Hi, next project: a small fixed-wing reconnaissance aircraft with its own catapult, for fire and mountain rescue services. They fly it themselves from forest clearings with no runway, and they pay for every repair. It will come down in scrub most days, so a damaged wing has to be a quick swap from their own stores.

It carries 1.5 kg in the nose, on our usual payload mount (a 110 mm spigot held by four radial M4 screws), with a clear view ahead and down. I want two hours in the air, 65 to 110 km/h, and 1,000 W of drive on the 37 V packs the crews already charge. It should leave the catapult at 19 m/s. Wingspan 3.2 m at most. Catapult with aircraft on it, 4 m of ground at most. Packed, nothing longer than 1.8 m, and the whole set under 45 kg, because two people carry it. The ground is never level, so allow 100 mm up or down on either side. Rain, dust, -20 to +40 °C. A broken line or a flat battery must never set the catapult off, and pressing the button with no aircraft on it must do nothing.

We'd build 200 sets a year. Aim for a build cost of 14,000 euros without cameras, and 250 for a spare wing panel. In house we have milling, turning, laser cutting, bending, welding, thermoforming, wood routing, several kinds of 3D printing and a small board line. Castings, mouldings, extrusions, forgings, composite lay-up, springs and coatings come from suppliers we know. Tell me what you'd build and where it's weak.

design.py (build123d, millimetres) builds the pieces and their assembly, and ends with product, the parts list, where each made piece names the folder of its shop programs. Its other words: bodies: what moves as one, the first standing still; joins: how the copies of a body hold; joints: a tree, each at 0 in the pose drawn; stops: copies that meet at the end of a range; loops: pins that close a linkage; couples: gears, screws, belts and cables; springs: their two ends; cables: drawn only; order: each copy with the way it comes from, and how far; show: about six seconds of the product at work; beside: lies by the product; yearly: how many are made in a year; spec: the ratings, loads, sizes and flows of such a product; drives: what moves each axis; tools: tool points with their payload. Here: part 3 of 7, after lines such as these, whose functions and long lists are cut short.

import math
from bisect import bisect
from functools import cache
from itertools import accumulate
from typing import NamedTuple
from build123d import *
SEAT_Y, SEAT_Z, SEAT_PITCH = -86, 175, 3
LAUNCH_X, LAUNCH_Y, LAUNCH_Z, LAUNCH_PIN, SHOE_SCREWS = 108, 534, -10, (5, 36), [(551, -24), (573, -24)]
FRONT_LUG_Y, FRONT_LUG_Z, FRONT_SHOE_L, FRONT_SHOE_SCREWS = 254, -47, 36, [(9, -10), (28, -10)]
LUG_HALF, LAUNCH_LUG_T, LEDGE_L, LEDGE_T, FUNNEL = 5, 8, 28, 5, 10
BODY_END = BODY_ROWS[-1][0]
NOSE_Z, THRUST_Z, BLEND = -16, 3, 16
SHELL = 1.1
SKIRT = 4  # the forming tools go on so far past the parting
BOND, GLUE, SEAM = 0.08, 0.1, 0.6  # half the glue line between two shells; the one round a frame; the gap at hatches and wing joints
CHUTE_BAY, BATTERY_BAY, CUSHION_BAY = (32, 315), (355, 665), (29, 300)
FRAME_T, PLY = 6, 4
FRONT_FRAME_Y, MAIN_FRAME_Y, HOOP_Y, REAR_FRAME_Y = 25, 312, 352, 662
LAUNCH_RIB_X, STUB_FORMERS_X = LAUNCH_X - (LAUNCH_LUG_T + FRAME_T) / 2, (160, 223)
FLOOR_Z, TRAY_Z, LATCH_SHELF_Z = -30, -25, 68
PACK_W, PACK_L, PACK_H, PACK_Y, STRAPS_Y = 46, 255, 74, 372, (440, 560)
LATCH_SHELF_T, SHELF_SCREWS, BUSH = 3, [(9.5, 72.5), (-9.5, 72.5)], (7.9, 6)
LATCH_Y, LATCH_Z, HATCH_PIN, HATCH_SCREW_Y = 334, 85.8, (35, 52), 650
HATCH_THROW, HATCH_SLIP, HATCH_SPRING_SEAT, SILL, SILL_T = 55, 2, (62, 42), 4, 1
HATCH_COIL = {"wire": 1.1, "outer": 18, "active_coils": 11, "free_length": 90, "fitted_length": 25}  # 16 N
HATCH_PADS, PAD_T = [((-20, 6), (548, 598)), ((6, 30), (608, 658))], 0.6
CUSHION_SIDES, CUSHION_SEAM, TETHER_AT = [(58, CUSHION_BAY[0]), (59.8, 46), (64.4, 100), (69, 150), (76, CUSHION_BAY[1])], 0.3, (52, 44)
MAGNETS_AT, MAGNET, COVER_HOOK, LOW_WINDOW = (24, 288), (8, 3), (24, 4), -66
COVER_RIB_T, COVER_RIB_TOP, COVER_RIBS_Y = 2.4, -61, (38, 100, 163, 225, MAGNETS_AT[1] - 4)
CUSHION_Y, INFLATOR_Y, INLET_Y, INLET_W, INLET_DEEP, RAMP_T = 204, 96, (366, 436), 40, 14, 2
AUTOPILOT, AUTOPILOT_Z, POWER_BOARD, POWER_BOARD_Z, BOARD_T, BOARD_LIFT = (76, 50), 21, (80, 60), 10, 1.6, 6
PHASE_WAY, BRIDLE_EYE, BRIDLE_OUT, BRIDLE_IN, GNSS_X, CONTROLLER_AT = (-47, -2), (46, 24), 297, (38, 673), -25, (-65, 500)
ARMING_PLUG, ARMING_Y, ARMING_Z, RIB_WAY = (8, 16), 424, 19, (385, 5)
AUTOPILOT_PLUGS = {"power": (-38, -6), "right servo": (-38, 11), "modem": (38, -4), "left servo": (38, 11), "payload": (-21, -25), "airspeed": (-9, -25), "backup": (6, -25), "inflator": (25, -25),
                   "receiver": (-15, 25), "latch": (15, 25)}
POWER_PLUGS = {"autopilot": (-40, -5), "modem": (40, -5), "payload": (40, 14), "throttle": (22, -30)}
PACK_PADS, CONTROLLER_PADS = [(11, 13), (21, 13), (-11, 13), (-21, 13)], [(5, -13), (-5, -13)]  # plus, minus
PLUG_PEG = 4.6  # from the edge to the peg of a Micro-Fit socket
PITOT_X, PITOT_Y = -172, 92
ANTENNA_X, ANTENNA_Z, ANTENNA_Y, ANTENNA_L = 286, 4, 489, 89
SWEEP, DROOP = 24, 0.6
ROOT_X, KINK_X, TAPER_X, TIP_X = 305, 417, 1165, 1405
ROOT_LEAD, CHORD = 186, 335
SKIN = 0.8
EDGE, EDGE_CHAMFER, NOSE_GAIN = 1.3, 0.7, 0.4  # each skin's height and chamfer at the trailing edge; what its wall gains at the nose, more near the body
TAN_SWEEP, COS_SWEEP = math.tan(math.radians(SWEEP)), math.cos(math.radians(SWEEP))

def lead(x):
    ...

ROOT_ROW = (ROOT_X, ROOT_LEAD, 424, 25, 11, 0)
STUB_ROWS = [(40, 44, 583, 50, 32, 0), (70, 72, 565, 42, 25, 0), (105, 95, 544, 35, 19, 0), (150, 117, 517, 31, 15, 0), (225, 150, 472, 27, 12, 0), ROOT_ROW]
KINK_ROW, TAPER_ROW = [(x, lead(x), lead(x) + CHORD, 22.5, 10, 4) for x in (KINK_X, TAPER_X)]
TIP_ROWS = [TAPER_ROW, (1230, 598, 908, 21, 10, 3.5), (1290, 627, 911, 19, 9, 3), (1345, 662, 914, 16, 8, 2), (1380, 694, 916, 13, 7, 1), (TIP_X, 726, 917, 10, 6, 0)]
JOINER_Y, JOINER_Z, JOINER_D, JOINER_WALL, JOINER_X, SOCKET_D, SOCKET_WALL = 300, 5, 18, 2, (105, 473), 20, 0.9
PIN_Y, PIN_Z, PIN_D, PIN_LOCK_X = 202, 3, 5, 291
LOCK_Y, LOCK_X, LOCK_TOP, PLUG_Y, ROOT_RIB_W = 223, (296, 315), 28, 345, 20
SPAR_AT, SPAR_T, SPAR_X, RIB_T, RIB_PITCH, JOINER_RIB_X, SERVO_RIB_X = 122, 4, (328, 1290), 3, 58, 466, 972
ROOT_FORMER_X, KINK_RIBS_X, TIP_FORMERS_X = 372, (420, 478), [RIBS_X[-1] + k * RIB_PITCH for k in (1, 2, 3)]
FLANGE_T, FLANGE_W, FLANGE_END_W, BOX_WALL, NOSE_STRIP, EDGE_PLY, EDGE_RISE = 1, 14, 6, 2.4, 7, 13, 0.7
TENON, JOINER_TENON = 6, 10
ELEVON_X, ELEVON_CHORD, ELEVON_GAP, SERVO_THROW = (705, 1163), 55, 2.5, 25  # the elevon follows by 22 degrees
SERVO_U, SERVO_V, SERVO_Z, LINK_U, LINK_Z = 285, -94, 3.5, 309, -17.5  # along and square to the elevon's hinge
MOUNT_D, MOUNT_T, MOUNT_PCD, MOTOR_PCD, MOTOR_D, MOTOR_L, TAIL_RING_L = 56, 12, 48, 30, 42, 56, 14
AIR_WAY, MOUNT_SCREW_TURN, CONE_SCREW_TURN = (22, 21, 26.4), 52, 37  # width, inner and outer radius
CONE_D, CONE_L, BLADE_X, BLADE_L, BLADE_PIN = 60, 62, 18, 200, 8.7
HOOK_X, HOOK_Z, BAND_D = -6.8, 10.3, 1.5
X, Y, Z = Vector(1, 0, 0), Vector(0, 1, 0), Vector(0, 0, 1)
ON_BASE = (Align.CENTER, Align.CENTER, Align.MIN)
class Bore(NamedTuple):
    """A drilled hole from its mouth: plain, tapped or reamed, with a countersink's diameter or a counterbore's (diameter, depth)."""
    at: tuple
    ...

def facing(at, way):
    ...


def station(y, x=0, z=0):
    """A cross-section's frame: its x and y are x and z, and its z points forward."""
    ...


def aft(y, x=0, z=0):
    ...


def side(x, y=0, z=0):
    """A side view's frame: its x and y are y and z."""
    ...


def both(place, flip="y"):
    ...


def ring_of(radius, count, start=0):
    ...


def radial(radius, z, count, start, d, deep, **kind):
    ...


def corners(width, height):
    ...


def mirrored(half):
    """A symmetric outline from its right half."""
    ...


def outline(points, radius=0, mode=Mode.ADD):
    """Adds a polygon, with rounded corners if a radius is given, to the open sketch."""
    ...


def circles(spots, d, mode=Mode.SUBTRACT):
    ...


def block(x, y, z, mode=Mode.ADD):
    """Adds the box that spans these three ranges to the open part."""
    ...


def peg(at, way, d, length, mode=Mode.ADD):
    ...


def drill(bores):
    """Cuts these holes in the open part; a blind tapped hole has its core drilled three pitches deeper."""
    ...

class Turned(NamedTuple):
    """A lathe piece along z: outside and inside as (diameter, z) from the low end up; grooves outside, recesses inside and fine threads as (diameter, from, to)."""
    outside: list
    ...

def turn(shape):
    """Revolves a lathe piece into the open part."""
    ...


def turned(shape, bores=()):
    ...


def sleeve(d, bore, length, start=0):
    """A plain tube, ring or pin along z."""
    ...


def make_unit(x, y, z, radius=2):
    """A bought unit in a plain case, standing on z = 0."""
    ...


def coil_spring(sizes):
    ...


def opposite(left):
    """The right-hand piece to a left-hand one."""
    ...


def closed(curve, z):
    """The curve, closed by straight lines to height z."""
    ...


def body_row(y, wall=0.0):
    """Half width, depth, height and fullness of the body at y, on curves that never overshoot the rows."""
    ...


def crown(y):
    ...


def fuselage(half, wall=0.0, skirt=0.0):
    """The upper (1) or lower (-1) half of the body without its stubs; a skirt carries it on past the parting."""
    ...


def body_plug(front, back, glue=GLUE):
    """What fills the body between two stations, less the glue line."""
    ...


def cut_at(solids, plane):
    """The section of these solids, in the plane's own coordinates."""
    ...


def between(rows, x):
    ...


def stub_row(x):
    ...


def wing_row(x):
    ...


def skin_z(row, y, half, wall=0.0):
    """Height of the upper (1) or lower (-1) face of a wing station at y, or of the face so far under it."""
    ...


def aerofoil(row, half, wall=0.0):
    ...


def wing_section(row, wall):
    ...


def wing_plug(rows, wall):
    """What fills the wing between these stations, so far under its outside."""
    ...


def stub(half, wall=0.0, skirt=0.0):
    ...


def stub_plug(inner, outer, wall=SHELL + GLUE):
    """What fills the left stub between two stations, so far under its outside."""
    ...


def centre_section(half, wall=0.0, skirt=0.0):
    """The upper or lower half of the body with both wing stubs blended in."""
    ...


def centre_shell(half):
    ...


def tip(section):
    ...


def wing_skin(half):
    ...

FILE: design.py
# ---------------------------------------------------------------- aircraft: centre body

CHUTE_OUTLINE, CHUTE_R = mirrored([(56, CHUTE_BAY[0]), (67, CHUTE_BAY[1])]), 18
BATTERY_OUTLINE, BATTERY_R = mirrored([(44, BATTERY_BAY[0]), (70, 386), (70, 505), (48, BATTERY_BAY[1])]), 12
CUSHION_OUTLINE, CUSHION_R = mirrored(CUSHION_SIDES), 6
PITOT_NOTCH = (PITOT_X, stub_row(-PITOT_X)[1] + 6, 7.4)  # x, end, width
AERIAL_LEAD = (ANTENNA_X - 2, 414)
UPPER_SHELL_HOLES = [(0, LATCH_Y, 9), *[(hand * x, y, d) for hand in (1, -1) for x, y, d in ((LOCK_X[0], LOCK_Y, 8), (PIN_LOCK_X, PIN_Y, 8), (*AERIAL_LEAD, 8), (*BRIDLE_IN, 8))]]
LOWER_SHELL_HOLES = [(0, 335, 4)]  # drain
LUG_TONGUES = [(440, 486), (218, FRONT_LUG_Y)]
ARMING = facing((-LAUNCH_RIB_X - (FRAME_T + ARMING_PLUG[0]) / 2, ARMING_Y, ARMING_Z), Z)


def opening(points, radius, gap=0.0):
    with BuildSketch() as plan:
        outline(points, radius)
        if gap:
            offset(amount=-gap)
    return plan.sketch


def notch(x, end, width):
    with BuildSketch() as plan:
        with Locations((x, end - 15)):
            SlotOverall(30, width, rotation=90)
    return plan.sketch


UPPER_SHELL_CUTS = [opening([(x, y + HATCH_SLIP * (y == CHUTE_BAY[1])) for x, y in CHUTE_OUTLINE], CHUTE_R), opening(BATTERY_OUTLINE, BATTERY_R), notch(*PITOT_NOTCH),
                    opening([(ARMING.position.X + x, ARMING_Y + y) for x, y in mirrored([(ARMING_PLUG[0] / 2 + 1, way * (ARMING_PLUG[1] / 2 + 1)) for way in (1, -1)])], 3.2)]
CUSHION_CUT = opening(CUSHION_OUTLINE, CUSHION_R)
LOWER_SHELL_CUTS = [opening(mirrored([(INLET_W / 2, y) for y in INLET_Y]), 4), notch(*PITOT_NOTCH),
                    *[opening([(hand * LAUNCH_X + x, (front + back) / 2 + y) for x, y in mirrored([(LAUNCH_LUG_T / 2 + 0.3, way * ((back - front) / 2 + 2.5)) for way in (1, -1)])], 3.2)
                      for hand in (1, -1) for front, back in LUG_TONGUES]]


def trimmed(formed, cuts, holes):
    """A formed skin with its openings routed and its holes drilled."""
    with BuildPart() as piece:
        add(formed)
        with BuildSketch(Plane.XY.offset(-100)):
            add(cuts)
            for x, y, d in holes:
                circles([(x, y)], d, Mode.ADD)
        extrude(amount=200, mode=Mode.SUBTRACT)
    return piece.part


def make_upper_shell():
    return trimmed(centre_shell(1), UPPER_SHELL_CUTS, UPPER_SHELL_HOLES)


def make_lower_shell():
    return trimmed(centre_shell(-1), [CUSHION_CUT, *LOWER_SHELL_CUTS], LOWER_SHELL_HOLES)


def hatch_skin(half, points, radius, seam=SEAM, lift=BOND):
    """Adds the part of the shell that fills an opening."""
    add(Pos(0, 0, lift) * centre_shell(half))
    extrude(opening(points, radius, seam), amount=100, dir=Z * half, mode=Mode.INTERSECT)


HATCH_AXIS = (0, *HATCH_PIN)
LATCH_REACH = 34
HATCH_WAY = Vector(0, *ring_of(1, 1, HATCH_THROW)[0])

HATCH_SPRING = facing(Vector(0, *HATCH_SPRING_SEAT) - HATCH_WAY * HATCH_COIL["fitted_length"], HATCH_WAY)


def make_parachute_hatch():
    """Its slotted knuckles stay on the pin only while the latch stands behind the striker. Freed, it is thrown up and aft by its spring;
    the wind gets under its nose and carries it off, and its lanyard draws out the pilot chute."""
    (y, z), tip = HATCH_PIN, LATCH_Y - LATCH_REACH - 0.2
    with BuildPart(mode=Mode.PRIVATE) as seat:
        peg((0, *HATCH_SPRING_SEAT), HATCH_WAY, HATCH_COIL["outer"] + 2, 22)
        peg((0, *HATCH_SPRING_SEAT), -HATCH_WAY, HATCH_COIL["outer"] - 3, 3)
        add(fuselage(1, SHELL / 2), mode=Mode.INTERSECT)
    with BuildPart() as piece:
        hatch_skin(1, CHUTE_OUTLINE, CHUTE_R)
        for way in (1, -1):
            block((way * 5.5, way * 13), (y - 1.5, y + 4), (crown(y) - 2.2, z))
        peg((-13, y, z), X, 5.6, 26)
        block((-5.4, 5.4), (y - 5, y + 6), (z - 10, z + 5), Mode.SUBTRACT)
        with BuildSketch(Plane(Vector(-14, y, z) - HATCH_WAY * 5, x_dir=HATCH_WAY, z_dir=X)):
            SlotCenterToCenter(10, 2.3)
        extrude(amount=28, mode=Mode.SUBTRACT)
        add(seat.part)
        block((-7, 7), (tip - 4, MAIN_FRAME_Y - 1), (crown(tip) - 0.9, LATCH_Z - 0.1))
        block((-7, 7), (tip - 4, tip), (LATCH_Z - 1, LATCH_Z + 3))
    return piece.part


def make_hatch_hinge():
    y, z = HATCH_PIN
    with BuildPart() as piece:
        block((-14, 14), (FRONT_FRAME_Y + FRAME_T, y + 4), (z - 22, z - 12))
        block((-5, 5), (y - 2.3, y + 2.8), (z - 13, z))
        peg((-5, y, z), X, 5.6, 10)
        peg((-5, y, z), X, 2.1, 10, Mode.SUBTRACT)
        block((-4, 4), (y, y + 14), (z - 24, z - 12))
        peg(HATCH_SPRING.position - HATCH_WAY * 2, HATCH_WAY, HATCH_COIL["outer"] + 4, 20)
        peg(HATCH_SPRING.position, HATCH_WAY, HATCH_COIL["outer"] + 0.6, 30, Mode.SUBTRACT)
    return piece.part


def make_hatch_spring():
    return coil_spring(HATCH_COIL)


SILL_FACE = SHELL + 1.7 * GLUE
SILL_WALL = SILL_FACE + SILL_T
CHUTE_SILL = ((-72, 72), (FRONT_FRAME_Y + FRAME_T + GLUE, BRIDLE_OUT - 4), (4, 100))
BATTERY_SILL = ((-75, 75), (HOOP_Y + FRAME_T + GLUE, REAR_FRAME_Y - GLUE), (26, 100))
CHUTE_SILL_CUTS = [opening(mirrored([(52.6, CHUTE_BAY[0] + 15), (CHUTE_OUTLINE[1][0] - SILL, CHUTE_BAY[1])]), 4), opening(mirrored([(16, CHUTE_BAY[0] - 12), (16, CHUTE_BAY[0] + 10)]), 3.2)]
CHUTE_SILL_BORES = [Bore((x, y, 56), -Z, 4, 30) for x, y in mirrored([(66, 130), (68, 262)])]  # hold it while it is routed and bonded
BATTERY_SILL_CUTS = [opening(mirrored([(30, HOOP_Y - 6), *[(x - SILL, y) for x, y in BATTERY_OUTLINE[1:3]], (BATTERY_OUTLINE[3][0] - SILL + 1, REAR_FRAME_Y - 5)]), 4)]


def sill(span, cuts, bores=()):
    """A doubler, bonded under the shell round an opening, on whose ledge the hatch beds in a film of silicone."""
    with BuildPart() as piece:
        block(*span)
        add(centre_section(1, SILL_FACE), mode=Mode.INTERSECT)
        add(centre_section(1, SILL_WALL, SKIRT), mode=Mode.SUBTRACT)
    return trimmed(piece.part, cuts, [(*b.at[:2], b.d) for b in bores])


def make_parachute_sill():
    return sill(CHUTE_SILL, CHUTE_SILL_CUTS, CHUTE_SILL_BORES)


def make_battery_sill():
    return sill(BATTERY_SILL, BATTERY_SILL_CUTS)


def make_hatch_pad(across, along):
    with BuildPart() as piece:
        block(across, along, (40, 100))
        add(fuselage(1, -PAD_T), mode=Mode.INTERSECT)
        add(fuselage(1), mode=Mode.SUBTRACT)
    return piece.part


HATCH_SEAT = crown(HATCH_SCREW_Y) + 2
HATCH_NUT_Z = crown(HATCH_SCREW_Y) - 5


def make_battery_hatch():
    front = BATTERY_BAY[0]
    under = crown(front - 8) - SHELL
    with BuildPart() as piece:
        hatch_skin(1, BATTERY_OUTLINE, BATTERY_R)
        block((-8, 8), (front + 4, front + 14), (under - 2.6, crown(front + 4) - 0.6))
        block((-8, 8), (front - 7, front + 5), (under - 2.6, under - 0.6))  # tongue under the shell
        peg((0, HATCH_SCREW_Y, HATCH_NUT_Z), Z, 9, HATCH_SEAT - HATCH_NUT_Z)
        peg((0, HATCH_SCREW_Y, HATCH_NUT_Z), Z, 3.4, 10, Mode.SUBTRACT)
    return piece.part


def make_hatch_bracket():
    with BuildPart() as piece:
        with BuildSketch(Plane.YZ):
            outline([(HATCH_SCREW_Y - 6, HATCH_NUT_Z), (HATCH_SCREW_Y - 6, HATCH_NUT_Z - 8), (REAR_FRAME_Y, HATCH_NUT_Z - 13), (REAR_FRAME_Y, HATCH_NUT_Z - 3), (HATCH_SCREW_Y + 6, HATCH_NUT_Z)])
        extrude(amount=9, both=True)
        drill([Bore((0, HATCH_SCREW_Y, HATCH_NUT_Z), -Z, 3.4, 14, counter=(4, 4))])
    return piece.part


def make_thumb_screw():
    return turned(Turned([(2.4, -12), (3, -11.6), (3, 0), (6, 0), (6, 4), (9, 4), (9, 7), (8, 7.5)]))


def belly(x, y):
    half, deep, _, _, power = body_row(y)
    return -deep * (1 - (abs(x) / half) ** power) ** (1 / power)


TETHER_BORES = [Bore((x, y, belly(x, y)), Vector(belly(x - 0.5, y) - belly(x + 0.5, y), belly(x, y - 0.5) - belly(x, y + 0.5), 1).normalized(), 1.7, 5) for x, y in mirrored([TETHER_AT])]


def make_cushion_cover():
    """Its nose is hooked into the front frame, and two magnets hold its tail with 28 N: it bears 1.4 kPa, twice what ram air and suction give at 30 m/s.
    The cushion pushes it off at 3.4 kPa."""
    (wide, thick), back = COVER_HOOK, FRONT_FRAME_Y + FRAME_T + 0.4
    with BuildPart(mode=Mode.PRIVATE) as fittings:
        block((-wide / 2, wide / 2), (back, back + 8), (-90, LOW_WINDOW + 0.3 + thick))
        block((-wide / 2, wide / 2), (back - 5, back), (LOW_WINDOW + 0.3, LOW_WINDOW + 0.3 + thick))
        for x, y in mirrored([MAGNETS_AT]):
            peg((x, y, FLOOR_Z - PLY), -Z, MAGNET[0] + 4, 50)
            block((x - COVER_RIB_T / 2, x + COVER_RIB_T / 2), (COVER_RIBS_Y[0], y), (-90, COVER_RIB_TOP))
        for y in COVER_RIBS_Y:
            block((-MAGNETS_AT[0] - 20, MAGNETS_AT[0] + 20), (y - COVER_RIB_T / 2, y + COVER_RIB_T / 2), (-90, COVER_RIB_TOP))
        add(fuselage(-1, SHELL / 2), mode=Mode.INTERSECT)
    with BuildPart() as piece:
        hatch_skin(-1, CUSHION_OUTLINE, CUSHION_R, CUSHION_SEAM, 0)
        with BuildSketch(Plane.YZ):  # blunts the rim where the body's side is steep
            rim = [(y, belly(x - CUSHION_SEAM, y) + 1) for x, y in CUSHION_SIDES[1:3]]
            outline([(0, -100), (0, rim[0][1]), *rim, (CUSHION_SIDES[3][1], -20), (MAIN_FRAME_Y, -20), (MAIN_FRAME_Y, -100)])
        extrude(amount=100, both=True, mode=Mode.INTERSECT)
        peg((0, CUSHION_BAY[1] + 2, 0), -Z, 22, 100, Mode.SUBTRACT)  # finger notch
        add(fittings.part)
        for x, y in mirrored([MAGNETS_AT]):
            peg((x, y, FLOOR_Z - PLY), -Z, MAGNET[0] + 0.1, MAGNET[1], Mode.SUBTRACT)
        for b in TETHER_BORES:
            peg(b.seat(-0.6).position, b.along, 5, 3.4)
        drill([b._replace(at=tuple(b.seat(0.5).position)) for b in TETHER_BORES])
    return piece.part


RAMP_ENDS = [Vector(0, INLET_Y[0] - 3, belly(INLET_W / 2, INLET_Y[0] - 3) + SHELL + 0.3), Vector(0, INLET_Y[1] + 8, belly(0, INLET_Y[1] + 8) + INLET_DEEP)]
RAMP = Location(Plane(RAMP_ENDS[0], x_dir=X, z_dir=X.cross(RAMP_ENDS[1] - RAMP_ENDS[0])))


def make_air_inlet():
    """A flush ramp in the belly, between two cheeks. Its air passes under the packs, over motor controller and power board, and leaves through the motor."""
    with BuildPart() as piece:
        Box(INLET_W, round((RAMP_ENDS[1] - RAMP_ENDS[0]).length), RAMP_T, align=(Align.CENTER, Align.MIN, Align.MIN))
    return piece.part


def make_inlet_cheek():
    front, back = RAMP_ENDS
    with BuildPart() as piece:
        with BuildSketch():
            outline([(front.Y - 3, -90), (back.Y + 3, -90), (back.Y + 3, back.Z + 4), (front.Y - 3, front.Z + 4)])
            add(cut_at([fuselage(-1, SHELL + GLUE / 2)], Plane(side(INLET_W / 2 + RAMP_T))), mode=Mode.INTERSECT)
        extrude(amount=RAMP_T / 2, both=True)
    return piece.part


LATCH_SERVO_BORES = [Bore((x, LATCH_Y, 0), -Z, 1.7, 8) for x in (-8.6, 19.2)]


def make_latch_arm():
    """The teeth in which it sits on the servo's spline are left plain"""
    with BuildPart() as piece:
        with BuildSketch():
            circles([(0, 0)], 11, Mode.ADD)
            outline(mirrored([(5.5, 0), (4, -LATCH_REACH)]), 2)
        extrude(amount=3)
        peg((0, 0, 0), -Z, 7.6, LATCH_Z - LATCH_SHELF_Z - 11.2)
        drill([Bore((0, 0, LATCH_SHELF_Z + 11 - LATCH_Z), Z, 2.2, 12, counter=(4.9, 2.8)), Bore((0, 0, 3), -Z, 4.4, 2.6)])
    return piece.part


def make_latch_servo_case():
    with BuildPart() as piece:
        block((-6.1, 16.7), (-6.1, 6.1), (-15.9, 6.8))
        block((-10.85, 21.45), (-6.1, 6.1), (0, 2.5))
        peg((0, 0, 6.8), Z, 11.6, 4)
        drill([Bore((0, 0, 10.8), -Z, 4.9, 6), *[Bore((b.at[0], 0, 0), Z, 2.3, 2.5) for b in LATCH_SERVO_BORES]])
    return piece.part


def make_latch_servo_spline():
    return turned(Turned([(4.8, 4.9), (4.8, 13.8)], [(0, 4.9), (0, 8), (2, 8), (2, 13.8)]))


# Frames and trays are flat; a frame's sketch shows x and z.

def frame_outline(y):
    """What fits the body at both faces of a frame."""
    halves = [[cut_at([fuselage(half, SHELL + GLUE)], Plane(station(face))) for face in (y, y + FRAME_T)] for half in (1, -1)]
    return [front & back for front, back in halves]


def frame(y, windows, bores=()):
    with BuildPart() as piece:
        with BuildSketch():
            add(frame_outline(y))
            for points, radius in windows:
                outline(points, radius, Mode.SUBTRACT)
        extrude(amount=FRAME_T)
        drill(bores)
    return piece.part


def board_screws(size, z=0):
    return [(x, y + z) for x, y in corners(size[0] - 8, size[1] - 8)]


def frame_bores(spots, d):
    return [Bore((x, z, FRAME_T), -Z, d, FRAME_T) for x, z in spots]


MAIN_FRAME_BORES = frame_bores(board_screws(AUTOPILOT, AUTOPILOT_Z), 4.2) + frame_bores(SHELF_SCREWS, 3.2)
REAR_FRAME_BORES = frame_bores(board_screws(POWER_BOARD, POWER_BOARD_Z), 4.2) + frame_bores([PHASE_WAY], 9) + frame_bores(mirrored([BRIDLE_EYE]), 4)


def make_front_frame():
    return frame(FRONT_FRAME_Y, [(mirrored([(50, -24), (48, 4), (26, 26)]), 6), (mirrored([(18, LOW_WINDOW), (40, -42)]), 6)])


def make_main_frame():
    windows = [([(hand * x, z) for x, z in ((42, -22), (70, -22), (70, 26), (42, 56))], 7) for hand in (1, -1)]
    return frame(MAIN_FRAME_Y, [*windows, (mirrored([(22, -62), (52, -42)]), 6), (mirrored([(22, 10), (22, 56)]), 8)], MAIN_FRAME_BORES)


def make_hoop_frame():
    return frame(HOOP_Y, [(mirrored([(72, -18), (72, 22), (50, 55), (30, 68)]), 10), (mirrored([(22, -59), (54, -38)]), 6), (mirrored([(11, crown(HOOP_Y) - 8), (11, 100)]), 1)])


def make_rear_frame():
    return frame(REAR_FRAME_Y, [(mirrored([(24, -14), (24, 50)]), 8)], REAR_FRAME_BORES)


def tray(front, back, z, holes=(), slots=()):
    """A level plate that fits the belly where its underside z is."""
    with BuildPart() as piece:
        with BuildSketch():
            add(cut_at([fuselage(-1, SHELL + GLUE)], Plane.XY.offset(z)))
            outline(mirrored([(100, front), (100, back)]), mode=Mode.INTERSECT)
            for spots, d in holes:
                circles(spots, d)
            for x, y, wide, long in slots:
                with Locations((x, y)):
                    RectangleRounded(wide, long, min(wide, long) / 6, mode=Mode.SUBTRACT)
        extrude(amount=-PLY)
    return piece.part


def make_parachute_floor():
    return tray(FRONT_FRAME_Y + FRAME_T, MAIN_FRAME_Y, FLOOR_Z - PLY, [(mirrored([MAGNETS_AT]), MAGNET[0] + 0.2)], [(0, CUSHION_Y + k, 56, 52) for k in (-36, 36)])


STRAP_W, STRAP_T = 20, 1.2


def make_battery_tray():
    slots = [(x, y, 4, STRAP_W + 2) for x in (PACK_W + 0.7, -PACK_W - 0.7) for y in STRAPS_Y]
    vents = [(0, REAR_FRAME_Y - 13, 56, 16), (CONTROLLER_AT[0], CONTROLLER_AT[1] - 45, 10, 22)]
    return tray(HOOP_Y + FRAME_T, REAR_FRAME_Y, TRAY_Z - PLY, slots=[*slots, *[(0, y, 64, 48) for y in (400, 500, 598)], *vents])


def make_latch_shelf():
    """Carries latch servo and satellite receiver."""
    front = MAIN_FRAME_Y + FRAME_T
    with BuildPart() as piece:
        block((GNSS_X - 11, 24), (front, LATCH_Y + 11), (-LATCH_SHELF_T, 0))
        block((-13, 13), (front, front + 8), (0, 9))
        for b in LATCH_SERVO_BORES:
            peg(b.at, b.along, 6, b.deep)
        block((-6.4, 17), (LATCH_Y - 6.4, LATCH_Y + 6.4), (-10, 0), Mode.SUBTRACT)
        drill([*LATCH_SERVO_BORES, Bore((GNSS_X, LATCH_Y, 0), -Z, 7, LATCH_SHELF_T), *[Bore((x, front, z - LATCH_SHELF_Z), Y, 2.3, 8) for x, z in SHELF_SCREWS]])
    return piece.part


LONGERON, LONGERON_X, LONGERON_L, STOP_BAR, STOP_BAR_L = 8, PACK_W + 7, 240, 12, 60


def make_longeron():
    with BuildPart() as piece:
        Box(LONGERON, LONGERON_L, LONGERON, align=(Align.CENTER, Align.MIN, Align.MIN))
    return piece.part


def make_battery_stop():
    with BuildPart() as piece:
        Box(STOP_BAR_L, STOP_BAR, STOP_BAR, align=(Align.CENTER, Align.MIN, Align.MIN))
    return piece.part


def rib_outline(row, wall):
    """A wing station's inside, seen from the side."""
    return Plane.YZ.offset(row[0]).to_local_coords(Face(wing_section(row, wall)))


def former(plugs, x, span, holes, t=RIB_T, notch=(), bores=()):
    """A rib where the wing tapers: what fits at both its faces, between two stations along y."""
    inner, outer = (cut_at(plugs, Plane(side(x + way * t / 2))) for way in (-1, 1))
    with BuildPart() as piece:
        with BuildSketch():
            add(inner & outer)
            outline([(span[0], -50), (span[1], -50), (span[1], 50), (span[0], 50)], mode=Mode.INTERSECT)
            if notch:
                outline(notch, mode=Mode.SUBTRACT)
            for y, z, d in holes:
                circles([(y, z)], d)
        extrude(amount=t / 2, both=True)
        drill(bores)
    return piece.part


def stub_plugs():
    return [stub(half, SHELL + GLUE) for half in (1, -1)]


LUG_PINS, LUG_PIN_DEEP, LUG_TOP, LUG_SCREW_Z = [(LAUNCH_Y, LAUNCH_Z), (FRONT_LUG_Y, FRONT_LUG_Z)], 20, 8, 2
LUG_SCREWS_Y = [(front + 8, back - 8) for front, back in LUG_TONGUES]
LAUNCH_RIB_BORES = [Bore((y, LUG_SCREW_Z, FRAME_T / 2), -Z, 4.2, FRAME_T) for pair_y in LUG_SCREWS_Y for y in pair_y]
HOSE_WAY, SOCKET_WAY = (190, 7), (JOINER_Y, JOINER_Z, SOCKET_D + 0.2)


def make_launch_rib():
    """Takes the catapult's push from the lugs to the spar socket."""
    return former(stub_plugs(), LAUNCH_RIB_X, (0, LAUNCH_Y - 8), [SOCKET_WAY, (150, 6, 26), (*HOSE_WAY, 28), (PLUG_Y, 6, 20), (*RIB_WAY, 20)], FRAME_T, bores=LAUNCH_RIB_BORES)


def stub_former(x, nose):
    _, front, back, *_ = stub_row(x)
    return former(stub_plugs(), x, (front + nose, back - 24), [SOCKET_WAY, (*HOSE_WAY, 18), (226, 7, 22), (262, 7, 22), (PLUG_Y, 6, 16), (*RIB_WAY, 12)])


def make_inner_stub_former():
    return stub_former(STUB_FORMERS_X[0], 3)


def make_outer_stub_former():
    return stub_former(STUB_FORMERS_X[1], NOSE_STRIP)


def edge_strip(plugs, rows, span, formers):
    """A level strip behind the leading edge, over which both skins are bonded."""
    edge = [between(rows, span[0]), *[row for row in rows if span[0] < row[0] < span[1]], between(rows, span[1])]
    upper, lower = (cut_at([plug], Plane.XY.offset(EDGE_RISE + half * RIB_T / 2)) for plug, half in zip(plugs, (1, -1)))
    with BuildPart() as piece:
        with BuildSketch():
            add(upper & lower)
            outline([*[(x, y + EDGE_PLY) for x, y, *_ in edge], (span[1], 0), (span[0], 0)], mode=Mode.INTERSECT)
            with Locations(*[(x, between(rows, x)[1] + NOSE_STRIP - GLUE) for x in formers]):
                Rectangle(RIB_T + 2 * GLUE, 2 * EDGE_PLY, align=(Align.CENTER, Align.MIN), mode=Mode.SUBTRACT)
        extrude(amount=RIB_T / 2, both=True)
    return piece.part


def make_stub_edge_strip():
    return edge_strip(stub_plugs(), STUB_ROWS, (10 - PITOT_X, ROOT_X - ROOT_RIB_W - GLUE), STUB_FORMERS_X[1:])


LUG_PIN_BORES = [Bore((y, z, 0), Vector(-math.cos(math.radians(SEAT_PITCH)), -math.sin(math.radians(SEAT_PITCH)), 0), LAUNCH_PIN[0] + 0.1, LUG_PIN_DEEP + 0.3, through=False) for y, z in LUG_PINS]
LUG_SCREW_BORES = [[Bore((y, LUG_SCREW_Z, LAUNCH_LUG_T / 2), -Z, 3.4, LAUNCH_LUG_T) for y in pair_y] for pair_y in LUG_SCREWS_Y]


def launch_lug(k, chin, heel, back=()):
    """Its tongue goes up through a slot in the shell, and is bonded and screwed to the launch rib."""
    (y, z), (front, rear) = LUG_PINS[k], LUG_TONGUES[k]
    with BuildPart() as piece:
        with BuildSketch():
            outline([(front, LUG_TOP), (front, chin), (heel, z - LUG_HALF - (y - heel) * math.tan(math.radians(SEAT_PITCH))), (y, z - LUG_HALF), *back, (rear, LUG_TOP)])
        extrude(amount=LAUNCH_LUG_T / 2, both=True)
        drill([LUG_PIN_BORES[k]._replace(at=tuple(Vector(y, z) - LUG_PIN_BORES[k].along), deep=LUG_PIN_BORES[k].deep + 1), *LUG_SCREW_BORES[k]])
        with Locations(facing(Vector(y, z) + LUG_PIN_BORES[k].along * LUG_PIN_BORES[k].deep, LUG_PIN_BORES[k].along)):
            Cone(LUG_PIN_BORES[k].d / 2, 0, 0.3 * LUG_PIN_BORES[k].d, align=ON_BASE, mode=Mode.SUBTRACT)  # the drill's point
    return piece.part


def make_launch_lug():
    row = stub_row(LAUNCH_X - LAUNCH_LUG_T / 2)
    return launch_lug(0, -14, 480, [(y, skin_z(row, y, -1) - 0.8) for y in (LAUNCH_Y, LUG_TONGUES[0][1])])


def make_front_lug():
    return launch_lug(1, -30, 230)


POINTED_PIN = Turned([(LAUNCH_PIN[0] - 0.8, 0), (LAUNCH_PIN[0], 0.4), (LAUNCH_PIN[0], LAUNCH_PIN[1] - 4), (1.5, LAUNCH_PIN[1])])


def make_launch_pin():
    return turned(POINTED_PIN)


def make_spar_socket():
    return sleeve(SOCKET_D, SOCKET_D - 2 * SOCKET_WALL, 2 * ROOT_X, -ROOT_X)


PLUG_SIZE, SOCKET_L = (14, 7), 16
LOCK_SEAT, PIN_LOCK_SEAT = 20, PIN_Z + PIN_D / 2 + 7


def joint_rib(plug, face, back, lock_x):
    """Adds a flanged rib of the wing joint, its web at x = face, with bosses for joiner, pin, lock and plug."""
    span, web = (face, back), face + math.copysign(3, back - face)
    add(plug)
    block(span, (ROOT_ROW[2] - 22, 500), (-20, 20), Mode.SUBTRACT)
    with BuildSketch(Plane.YZ.offset(web)) as pockets:
        outline([(LOCK_Y + 10, -6), (JOINER_Y - 15, -6), (JOINER_Y - 15, 18), (LOCK_Y + 10, 18)], 4)
        outline([(JOINER_Y + 14, -4), (PLUG_Y - 11, -3), (PLUG_Y - 11, 13), (JOINER_Y + 14, 16)], 2)
        outline([(PLUG_Y + 11, -2.5), (PLUG_Y + 42, -0.5), (PLUG_Y + 42, 5), (PLUG_Y + 11, 11)], 2)
    extrude(pockets.sketch, amount=back - web, dir=X, mode=Mode.SUBTRACT)
    block(span, (PLUG_Y - PLUG_SIZE[0] / 2, PLUG_Y + PLUG_SIZE[0] / 2), (JOINER_Z - PLUG_SIZE[1] / 2, JOINER_Z + PLUG_SIZE[1] / 2), Mode.SUBTRACT)
    drill([Bore((lock_x, LOCK_Y, LOCK_SEAT + 6), -Z, 4.2, 16, counter=(5, 12))])


@cache
def make_left_stub_rib():
    with BuildPart() as piece:
        joint_rib(stub_plug(ROOT_X - ROOT_RIB_W, ROOT_X + 1, SHELL + 1.6 * GLUE), ROOT_X, ROOT_X - ROOT_RIB_W, LOCK_X[0])
        drill([Bore((ROOT_X, JOINER_Y, JOINER_Z), -X, SOCKET_D + 0.2, ROOT_RIB_W), Bore((ROOT_X, PIN_Y, PIN_Z), -X, PIN_D + 0.2, ROOT_RIB_W, sink=7),
               Bore((PIN_LOCK_X, PIN_Y, PIN_LOCK_SEAT + 10), -Z, 3.2, 20, counter=(7, 10)), Bore((PIN_LOCK_X, PIN_Y, PIN_LOCK_SEAT), -Z, 4, 4.5)])
    return piece.part


def make_right_stub_rib():
    return opposite(make_left_stub_rib())


@cache
def make_left_antenna_fairing():
    with BuildPart() as piece:
        with Locations(aft(0, ANTENNA_X, ANTENNA_Z)):
            add(turned(Turned([(13, 384), (20, 412), (22, 432), (22, ANTENNA_Y)], [(0, 384), (0, 440), (4, 440), (4, ANTENNA_Y - 20), (12.1, ANTENNA_Y - 20), (12.1, ANTENNA_Y)])))
        add(stub_plug(ANTENNA_X - 15, ANTENNA_X + 15, -BOND - GLUE), mode=Mode.SUBTRACT)
        block((ANTENNA_X - 15, ANTENNA_X + 15), (380, 402), (-15, 0), Mode.SUBTRACT)
        block((ANTENNA_X - 15, ANTENNA_X + 15), (380, 392), (0, 20), Mode.SUBTRACT)
        block((AERIAL_LEAD[0] - 3, ANTENNA_X + 2), (AERIAL_LEAD[1] - 4, 444), (0, 9), Mode.SUBTRACT)
    return piece.part


def make_right_antenna_fairing():
    return opposite(make_left_antenna_fairing())


def make_antenna():
    return turned(Turned([(12, -19), (12, 0), (20, 0), (20, ANTENNA_L - 28), (21, ANTENNA_L - 27), (21, ANTENNA_L - 3), (17, ANTENNA_L)]))


PITOT_HOLDER_Y = (PITOT_NOTCH[1] + 7, PITOT_NOTCH[1] + 30)


def make_pitot_tube():
    return turned(Turned([(8, 0), (13, 3), (13, 14), (6, 17), (6, 76)], [(2, 0), (2, 76)]))


def make_pitot_holder():
    with BuildPart() as piece:
        add(stub_plug(-PITOT_X - 8, -PITOT_X + 8).mirror(Plane.YZ))
        block((PITOT_X - 9, PITOT_X + 9), PITOT_HOLDER_Y, (-30, 40), Mode.INTERSECT)
        peg((PITOT_X, PITOT_Y, 0), Y, 6.1, 90, Mode.SUBTRACT)
    return piece.part


# Bought units inside the body

def make_battery_pack():
    with BuildPart() as piece:
        add(make_unit(PACK_W - 0.2, PACK_L, PACK_H, 3))
        block((-8, 8), (PACK_L / 2 - 26, PACK_L / 2 - 10), (PACK_H, PACK_H + 8))  # XT60 plug
    return piece.part


def make_battery_strap():
    with BuildPart() as piece:
        with BuildSketch():
            outline(mirrored([(PACK_W + STRAP_T, TRAY_Z - PLY - STRAP_T), (PACK_W + STRAP_T, TRAY_Z + PACK_H + STRAP_T)]), STRAP_T)
            outline(mirrored([(PACK_W, TRAY_Z - PLY), (PACK_W, TRAY_Z + PACK_H)]), mode=Mode.SUBTRACT)
        extrude(amount=STRAP_W / 2, both=True)
    return piece.part


def make_parachute():
    with BuildPart() as piece:
        with BuildSketch(Plane.YZ):
            outline([(74, 0), (286, 0), (286, 72), (251, 88), (156, 80), (74, 60)], 8)
        extrude(amount=45, both=True)
    return piece.part


def make_blind_socket(wide, high):
    with BuildPart() as piece:
        add(make_unit(wide - 0.2, high - 0.2, SOCKET_L, 0.5))
        Box(wide - 3.4, high - 2.4, 8, align=ON_BASE, mode=Mode.SUBTRACT)
    return piece.part


def make_blind_plug(wide, high, length):
    with BuildPart() as piece:
        add(make_unit(wide - 0.2, high - 0.2, length, 0.5))
        Box(wide - 4, high - 3, 16)
    return piece.part


def make_board(size, pegs, wires=()):
    with BuildPart() as piece:
        with BuildSketch():
            Rectangle(*size)
            circles(board_screws(size), 3.2)
            for x, z in [*wires, *[(x - math.copysign(PLUG_PEG, x), z) if abs(x) == size[0] / 2 else (x, z - math.copysign(PLUG_PEG, z)) for x, z in pegs]]:
                circles([(x, -z)], 3)
        extrude(amount=BOARD_T)
    return piece.part


def make_autopilot_board():
    return make_board(AUTOPILOT, [AUTOPILOT_PLUGS[name] for name in ("power", "backup")])


def make_power_board():
    return make_board(POWER_BOARD, [POWER_PLUGS[name] for name in ("autopilot", "payload")], PACK_PADS + CONTROLLER_PADS)


# ---------------------------------------------------------------- aircraft: drive

MOUNT = aft(BODY_END + 0.2, z=THRUST_Z)
MOTOR, YOKE = MOUNT * Pos(0, 0, MOUNT_T), MOUNT * Pos(0, 0, MOUNT_T + MOTOR_L)
MOTOR_MOUNT = Turned([(MOUNT_D, 0), (MOUNT_D, MOUNT_T - 0.5), (MOUNT_D - 1, MOUNT_T)], [(12, 0), (12, MOUNT_T)])
MOUNT_SCREWS = [Bore((x, y, MOUNT_T), -Z, 3.4, MOUNT_T) for x, y in corners(*ring_of(MOUNT_PCD, 1, MOUNT_SCREW_TURN)[0])]
MOTOR_SCREWS = [Bore((x, y, 0), Z, 4.5, MOUNT_T, sink=9) for x, y in ring_of(MOTOR_PCD / 2, 4)]
CONE_SCREW_Z, CONE_SCREW_TURNS, PHASE_HOLES = 6, (CONE_SCREW_TURN, -CONE_SCREW_TURN), ring_of(14, 4, 45)
MOUNT_BORES = [*MOUNT_SCREWS, *MOTOR_SCREWS, *[Bore((x, y, 0), Z, 8, MOUNT_T) for x, y in PHASE_HOLES],
               *[b for start in CONE_SCREW_TURNS for b in radial(MOUNT_D / 2, CONE_SCREW_Z, 2, start, 3, 5, tap=True, through=False)]]
CONE_SCREWS = [b for start in CONE_SCREW_TURNS for b in radial(CONE_D / 2, CONE_SCREW_Z, 2, start, 3.4, 3)]


def air_ways(inner, less=0.0):
    """Four notches, 400 mm2 in all, by which the cooling air passes tail ring and mount."""
    with BuildSketch() as plan:
        with PolarLocations(inner + 10, 4):
            RectangleRounded(20, AIR_WAY[0] - less, 3.2)
    return plan.sketch


def make_tail_ring():
    """Its four lips centre and clock the mount."""
    front, rim = BODY_END - TAIL_RING_L, 2 * AIR_WAY[2]
    with BuildPart() as piece:
        add(body_plug(front, BODY_END + 1))
        peg((0, BODY_END, THRUST_Z), Y, MOUNT_D - 1, 0.2)
        with BuildSketch(Plane(MOUNT)):
            add(air_ways(AIR_WAY[1], 0.4))
            circles([(0, 0)], MOUNT_D - 1, Mode.INTERSECT)
        extrude(amount=2)
        with BuildSketch(Plane(aft(front, z=THRUST_Z))):
            add(air_ways(10))
            circles([(0, 0)], 38, Mode.ADD)
            circles([(0, 0)], rim, Mode.INTERSECT)
        extrude(amount=20, mode=Mode.SUBTRACT)
        drill([Bore((b.at[0], BODY_END + 0.2, THRUST_Z + b.at[1]), -Y, 3.2, 8, counter=(4, 4)) for b in MOUNT_SCREWS])
    return piece.part


def make_seam_strip():
    """Backs the seam of the shells along the tail."""
    front, back = REAR_FRAME_Y + 20, BODY_END - TAIL_RING_L - GLUE
    upper, lower = (cut_at([fuselage(half, SHELL + GLUE)], Plane.XY.offset(half * FRAME_T / 2)) for half in (1, -1))
    with BuildPart() as piece:
        with BuildSketch():
            add(upper & lower)
            outline([*[(body_row(y, SHELL + 5)[0], y) for y in (front, (front + back) / 2, back)], (100, back), (100, front)], mode=Mode.INTERSECT)
        extrude(amount=FRAME_T / 2, both=True)
    return piece.part


def make_motor_mount():
    with BuildPart() as piece:
        turn(MOTOR_MOUNT)
        extrude(air_ways(AIR_WAY[1]), amount=MOUNT_T, mode=Mode.SUBTRACT)
        drill(MOUNT_BORES)
    return piece.part

def make_tail_cone():
    return turned(Turned([(CONE_D - 1, 0.3), (CONE_D, 2), (CONE_D, 36), (CONE_D - 2, CONE_L - 6), (CONE_D - 7, CONE_L)],
                         [(MOUNT_D + 0.3, 0.3), (MOUNT_D + 0.3, 36), (MOUNT_D - 1, CONE_L - 7), (MOUNT_D - 7, CONE_L - 2), (MOUNT_D - 7, CONE_L)]), CONE_SCREWS)


def make_motor_stator():
    return turned(Turned([(MOTOR_D - 1, 0), (MOTOR_D - 1, 3), (35, 8), (16, 8), (16, 12), (34, 12), (34, 44), (16, 44), (16, 48)], [(6.1, 0), (6.1, 48)]),
                  [Bore((*b.at[:2], 0), Z, 4, 6) for b in MOTOR_SCREWS])


YOKE_SIZE, YOKE_WEB, BLADE_ROOT = (50, 16, 14), 3, 8
YOKE_SCREWS = [Bore((x, 0, YOKE_WEB), -Z, 3.4, YOKE_WEB) for x in (6.5, -6.5)]


def make_motor_bell():
    return turned(Turned([(6, 0.5), (6, 48.2), (35, 48.2), (35, 9), (MOTOR_D, 9), (MOTOR_D, 50), (24, MOTOR_L - 2), (22, MOTOR_L), (6, MOTOR_L), (6, MOTOR_L + 3)]),
                  [*[Bore((b.at[0], 0, MOTOR_L), -Z, 3, 6) for b in YOKE_SCREWS], *[Bore((x, y, MOTOR_L), -Z, 7, 8) for x, y in ring_of(13.5, 6, 30)]])


YOKE_BORES = [*YOKE_SCREWS, Bore((0, 0, YOKE_WEB), -Z, 6, YOKE_WEB, ream=True)]
BLADE_BORES = [Bore((way * BLADE_X, way * YOKE_SIZE[1] / 2, BLADE_PIN), -Y * way, 3.1, YOKE_SIZE[1]) for way in (1, -1)]
BLADES = [YOKE * Rot(0, 0, turn_by) * Pos(BLADE_X, 0, BLADE_PIN) for turn_by in (0, 180)]
BLADE_ROWS = [(9, 7.6, 7.4, 0), (24, 13, 6.5, 18), (50, 23, 4.6, 28), (90, 30, 3.6, 21), (130, 28, 2.8, 15), (170, 21, 2, 12), (192, 12, 1.4, 10), (BLADE_L, 4, 1, 10)]  # distance from the pin, chord, thickness, pitch


def make_blade_yoke():
    """A channel whose web stops the blades, open or folded."""
    with BuildPart() as piece:
        Box(*YOKE_SIZE, align=ON_BASE)
        block((-30, 30), (-BLADE_ROOT / 2 - 0.1, BLADE_ROOT / 2 + 0.1), (YOKE_WEB, 20), Mode.SUBTRACT)
        drill(YOKE_BORES + BLADE_BORES)
    return piece.part


def make_blade():
    heel = BLADE_PIN - YOKE_WEB - 0.1
    with BuildPart() as piece:
        for z, chord, thick, pitch in BLADE_ROWS:
            with BuildSketch(Plane.XY.offset(z)):
                Ellipse(chord / 2, thick / 2 - 0.1, rotation=90 - pitch)
        loft()
        with BuildSketch(Plane.XZ):
            Circle(heel)
            outline([(-heel, -heel), (0, -heel), (0, 0), (heel, 0), (heel, 9), (4, 12), (-4, 12), (-heel, 9)])
        extrude(amount=BLADE_ROOT / 2, both=True)
        block((HOOK_X - 2, 0), (-1, 1), (6, HOOK_Z - BAND_D / 2))
        peg((HOOK_X - 1, 0, HOOK_Z - BAND_D), Z, 1.9, 4)
        peg((0, -5, 0), Y, 3.05, 10, Mode.SUBTRACT)
    return piece.part


def make_fold_band():
    """Hooked over both blades, it folds them with twice their own weight's moment."""
    with BuildPart() as piece:
        with BuildSketch():
            SlotCenterToCenter(2 * (BLADE_X + HOOK_X - 1), 1.9 + 2 * BAND_D)
            SlotCenterToCenter(2 * (BLADE_X + HOOK_X - 1), 1.9, mode=Mode.SUBTRACT)
        extrude(amount=BAND_D / 2, both=True)
    return piece.part


# ---------------------------------------------------------------- aircraft: wings
# Wing pieces are drawn level, where they lie on the left; WING lets the panel droop about its joiner.
# The joiner is bonded over 160 in the root rib's box. Its end, with 700 N at 6 g, bears in a 7075 rib that is tenoned through the spar.

WING = Pos(ROOT_X, 0, JOINER_Z) * Rot(0, DROOP, 0) * Pos(-ROOT_X, 0, -JOINER_Z)
WINGS = both(WING, "x")
JOINER_WAY = Vector(math.cos(math.radians(DROOP)), 0, math.sin(math.radians(DROOP)))
HINGE_AT = CHORD - ELEVON_CHORD


def swept_z(v, half, wall=0.0):
    """Height of the straight part of the wing at v behind the hinge line, measured square to it."""
    return skin_z(KINK_ROW, KINK_ROW[1] + HINGE_AT + v / COS_SWEEP, half, wall) + half * BOND


HINGE = Pos(ELEVON_X[0], lead(ELEVON_X[0]) + HINGE_AT, 0) * Rot(0, 0, SWEEP)
ELEVON_V, ELEVON_L = ELEVON_CHORD * COS_SWEEP, (ELEVON_X[1] - ELEVON_X[0]) / COS_SWEEP
ELEVON_TOP, HINGE_GAP = swept_z(0, 1), 0.8
ELEVON_SLOPE = math.degrees(math.atan2(ELEVON_TOP - EDGE, ELEVON_V))
ELEVON_SECTION = [(HINGE_GAP, ELEVON_TOP - 0.1), (HINGE_GAP, ELEVON_TOP - 1.6), (7, swept_z(7, -1)), (ELEVON_V, -EDGE), (ELEVON_V, EDGE)]
ELEVON_FACE = Pos(0, 0, ELEVON_TOP) * Rot(-ELEVON_SLOPE, 0, 0)
TAPE_T, TAPE_W = 0.3, 20


def on_hinge(u, v):
    point = (HINGE * Pos(u, v, 0)).position
    return point.X, point.Y


ELEVON_CUT = opening([(x, lead(x) + HINGE_AT + dy) for x, dy in ((ELEVON_X[0], -HINGE_GAP), (ELEVON_X[1], -HINGE_GAP), (ELEVON_X[1], 80), (ELEVON_X[0], 80))], 1.6)
COVER_U, COVER_V = 17, 25  # half the opening under the servo
SERVO_CUT = opening([on_hinge(SERVO_U + du, SERVO_V + dv) for du, dv in ((-COVER_U, -COVER_V), (COVER_U, -COVER_V), (COVER_U, -15), (30, -15), (30, COVER_V), (-COVER_U, COVER_V))], 3)
PAD_SCREWS = [(SERVO_U + du, SERVO_V + dv) for du, dv in corners(17, 26)]
UPPER_SKIN_HOLES = [(LOCK_X[1], LOCK_Y, 8), *[(*on_hinge(u, v), 3) for u, v in PAD_SCREWS]]


@cache
def make_left_upper_skin():
    return trimmed(wing_skin(1), [ELEVON_CUT], UPPER_SKIN_HOLES)


@cache
def make_left_lower_skin():
    return trimmed(wing_skin(-1), [ELEVON_CUT, SERVO_CUT], [])


def make_right_upper_skin():
    return opposite(make_left_upper_skin())


def make_right_lower_skin():
    return opposite(make_left_lower_skin())


@cache
def make_left_root_rib():
    face, back = ROOT_X + SEAM, ROOT_X + ROOT_RIB_W
    with BuildPart() as piece:
        joint_rib(wing_plug([wing_row(face), wing_row(back)], SKIN + GLUE), back, face, LOCK_X[1])
        drill([Bore((ROOT_X, JOINER_Y, JOINER_Z), JOINER_WAY, JOINER_D + 0.2, ROOT_RIB_W + 1), Bore((ROOT_X, PIN_Y, PIN_Z), JOINER_WAY, PIN_D + 0.1, 12.1)])
    return piece.part


@cache
def make_left_root_box():
    """A closed box from the root rib to the joiner rib, which takes the swept spar's twist with 6 MPa at 6 g: its front wall is the joiner's sleeve, its back is bonded along the spar."""
    start, end, sleeve_d = ROOT_X + ROOT_RIB_W, JOINER_RIB_X - RIB_T / 2, JOINER_D + 2 * BOX_WALL

    def box(wall):
        with BuildPart(mode=Mode.PRIVATE) as room:
            add(wing_plug([wing_row(start), KINK_ROW, wing_row(end)], SKIN + GLUE + wall))
            web, front = SPAR_AT - (SPAR_T / 2 + GLUE + wall) / COS_SWEEP, JOINER_Y if wall else JOINER_Y - sleeve_d / 2
            with BuildSketch():
                outline([(start + wall, front), (end - wall, front), *[(x, lead(x) + web) for x in (end - wall, start + wall)]])
            extrude(amount=30, both=True, mode=Mode.INTERSECT)
            with Locations(*[SPAR * Pos(-20, z + way * (5 - FLANGE_T / 2 - GLUE - wall), 0) for z, way in zip(FLANGES_Z, (1, -1))]):
                Box(200, 10, FLANGE_W + 2 * (GLUE + wall), align=(Align.MIN, Align.CENTER, Align.CENTER), mode=Mode.SUBTRACT)
            if wall:
                peg((ROOT_X, JOINER_Y, JOINER_Z), JOINER_WAY, sleeve_d, end - ROOT_X + 1, Mode.SUBTRACT)
        return room.part
    with BuildPart() as piece:
        add(box(0))
        add(box(BOX_WALL), mode=Mode.SUBTRACT)
        drill([Bore((ROOT_X, JOINER_Y, JOINER_Z), JOINER_WAY, JOINER_D + 0.2, end - ROOT_X + 1),
               *[Bore((end, lead(JOINER_RIB_X) + y, z), -X, 10, BOX_WALL + 1) for y, z, _ in JOINER_RIB_HOLES]])  # let the powder out
    return piece.part


def make_right_root_box():
    return opposite(make_left_root_box())


def make_right_root_rib():
    return opposite(make_left_root_rib())


JOINER_L, JOINER_NOSE = JOINER_X[1] - JOINER_X[0], [(JOINER_D - 2, 0), (JOINER_D, 3)]


def make_wing_joiner():
    return turned(Turned([*JOINER_NOSE, *[(d, JOINER_L - z) for d, z in reversed(JOINER_NOSE)]], [(JOINER_D - 2 * JOINER_WALL, z) for z in (0, JOINER_L)]))


@cache
def make_left_wing_lock():
    """A link across the wing joint that breaks in a hard landing."""
    with BuildPart() as piece:
        with BuildSketch(Plane.XY.offset(LOCK_TOP)):
            SlotCenterPoint((sum(LOCK_X) / 2, LOCK_Y), (LOCK_X[1], LOCK_Y), 12)
        extrude(amount=-9)
        add([stub(1, -BOND - GLUE), wing_plug([ROOT_ROW, wing_row(ROOT_X + ROOT_RIB_W)], -BOND - GLUE)], mode=Mode.SUBTRACT)
        drill([Bore((x, LOCK_Y, LOCK_TOP), -Z, 4.5, 9) for x in LOCK_X])
    return piece.part


def make_right_wing_lock():
    return opposite(make_left_wing_lock())


REAR_SPAR_AT = HINGE_AT - 3.6


def lap(own, other, play=GLUE):
    """The room in a rib for a plate that crosses it at the sweep's angle."""
    return other / COS_SWEEP + own * TAN_SWEEP + play


def rib(t, start, end, holes, tongue, high=TENON):
    """A rib of the straight part of the wing, between two chord stations, notched for the spar's caps; its tenon sits in a slot of the spar."""
    skew, profile = t / 2 * TAN_SWEEP, rib_outline(BARE_ROW, SKIN + GLUE)
    with BuildPart() as piece:
        with BuildSketch():
            add(Pos(skew, 0) * profile)
            add(Pos(-skew, 0) * profile, mode=Mode.INTERSECT)
            outline([(start, -30), (end, -30), (end, 30), (start, 30)], mode=Mode.INTERSECT)
            with Locations(*[(SPAR_AT, z + way * (5 - FLANGE_T / 2 - GLUE)) for z, way in zip(FLANGES_Z, (1, -1))]):
                Rectangle(lap(t, FLANGE_W), 10, mode=Mode.SUBTRACT)
            for y, z, d in holes:
                circles([(y, z)], d)
            with Locations((tongue[0], SPAR_MIDDLE)):
                Rectangle(tongue[1] - tongue[0], high, align=(Align.MIN, Align.CENTER))
        extrude(amount=t / 2, both=True)
    return piece.part


BARE_ROW, RIB_HOLES = (0, 0, CHORD, *KINK_ROW[3:]), [(88, 6, 20), (152, 5, 18), (188, 3.5, 14), (220, 1, 10)]
JOINER_RIB_HOLES = [(72, 6, 10), (98, 6, 10)]
RIB_NOSE, SPAR_FACES = NOSE_STRIP + lap(RIB_T, 0) / 2, [SPAR_AT + way * lap(RIB_T, SPAR_T, 0) / 2 for way in (-1, 1)]


def make_wing_rib():
    return rib(RIB_T, SPAR_FACES[1], REAR_SPAR_AT - lap(RIB_T, RIB_T) / 2, RIB_HOLES[1:], (SPAR_AT + GLUE / 2, SPAR_FACES[1]))


def make_nose_rib():
    return rib(RIB_T, RIB_NOSE, SPAR_FACES[0], [(52, 6, 16), RIB_HOLES[0]], (SPAR_FACES[0], SPAR_AT - GLUE / 2))


def make_joiner_rib():
    rise = (JOINER_RIB_X - ROOT_X) * math.tan(math.radians(DROOP))
    return rib(RIB_T, RIB_NOSE, SPAR_FACES[0], [(JOINER_Y - lead(JOINER_RIB_X), JOINER_Z + rise, JOINER_D + 0.2), *JOINER_RIB_HOLES], SPAR_FACES, JOINER_TENON)


ROOT_WAY = (lead(ROOT_FORMER_X) + 150, 5)


def make_root_former():
    x = ROOT_FORMER_X
    return former([wing_plug([wing_row(ROOT_X + SEAM), KINK_ROW], SKIN + GLUE)], x, (lead(x) + SPAR_AT + lap(RIB_T, FLANGE_W) / 2, wing_row(x)[2] - 40), [(*ROOT_WAY, 16), (ROOT_WAY[0] + 36, 3, 12)])


@cache
def tip_plugs():
    return [tip(lambda row: closed(aerofoil(row, half, SKIN + GLUE), 0)) for half in (1, -1)]


def tip_former(x):
    """Where the spar reaches it, the two are halved into each other."""
    (_, front, back, *_), spar, half_lap = wing_row(x), lead(x) + SPAR_AT, lap(RIB_T, SPAR_T) / 2
    notch = [(spar - half_lap, -20), (spar + half_lap, -20), (spar + half_lap, TIP_LAP_Z), (spar - half_lap, TIP_LAP_Z)] if x < SPAR_X[1] else ()
    holes = [(front + s * (back - front), z, d) for s, z, d in ((0.15, 4, 12), (0.27, 4.5, 14), (0.48, 4, 12))]
    return former(tip_plugs(), x, (front + NOSE_STRIP, back - 30), holes, notch=notch)


def make_inner_tip_former():
    return tip_former(TIP_FORMERS_X[0])


def make_middle_tip_former():
    return tip_former(TIP_FORMERS_X[1])


def make_outer_tip_former():
    return tip_former(TIP_FORMERS_X[2])


def make_tip_edge_strip():
    return edge_strip(tip_plugs(), TIP_ROWS, (TAPER_X + 4, TIP_ROWS[-2][0]), TIP_FORMERS_X)


STRIP_X = ROOT_X + ROOT_RIB_W + 4
STRIP_L = round((TAPER_X - STRIP_X) / COS_SWEEP)
STRIP_SECTION = [(y * COS_SWEEP, skin_z(BARE_ROW, y, half, SKIN + 2.5 * GLUE)) for half in (-1, 1) for y in (1.8, 3.6, NOSE_STRIP)[::-half]]


def make_nose_strip():
    """Both skins are bonded over it at the leading edge."""
    with BuildPart() as piece:
        with BuildSketch(Plane.YZ):
            outline(STRIP_SECTION)
        extrude(amount=STRIP_L / 2, both=True)
    return piece.part


def along_sweep(x, at):
    """A spar's frame: its x runs along the sweep from the station x, its y is up."""
    return Pos(x, lead(x) + at, 0) * Rot(0, 0, SWEEP) * Rot(90, 0, 0)


def spar_outline(stations, at, t):
    def edge(x, half):
        return half * min(half * skin_z(wing_row(x), lead(x) + at + k * t / 2 / COS_SWEEP, half, SKIN + GLUE / 2) for k in (1, -1))
    return [((x - stations[0]) / COS_SWEEP, edge(x, half)) for half in (-1, 1) for x in stations[::-half]]


SPAR = along_sweep(SPAR_X[0], SPAR_AT)
FLANGES_Z = [skin_z(BARE_ROW, SPAR_AT + FLANGE_W / 2 / COS_SWEEP, half, SKIN + FLANGE_T / 2) for half in (1, -1)]
SPAR_MIDDLE, TIP_LAP_Z = sum(FLANGES_Z) / 2, 5


def on_spar(x):
    return (x - SPAR_X[0]) / COS_SWEEP
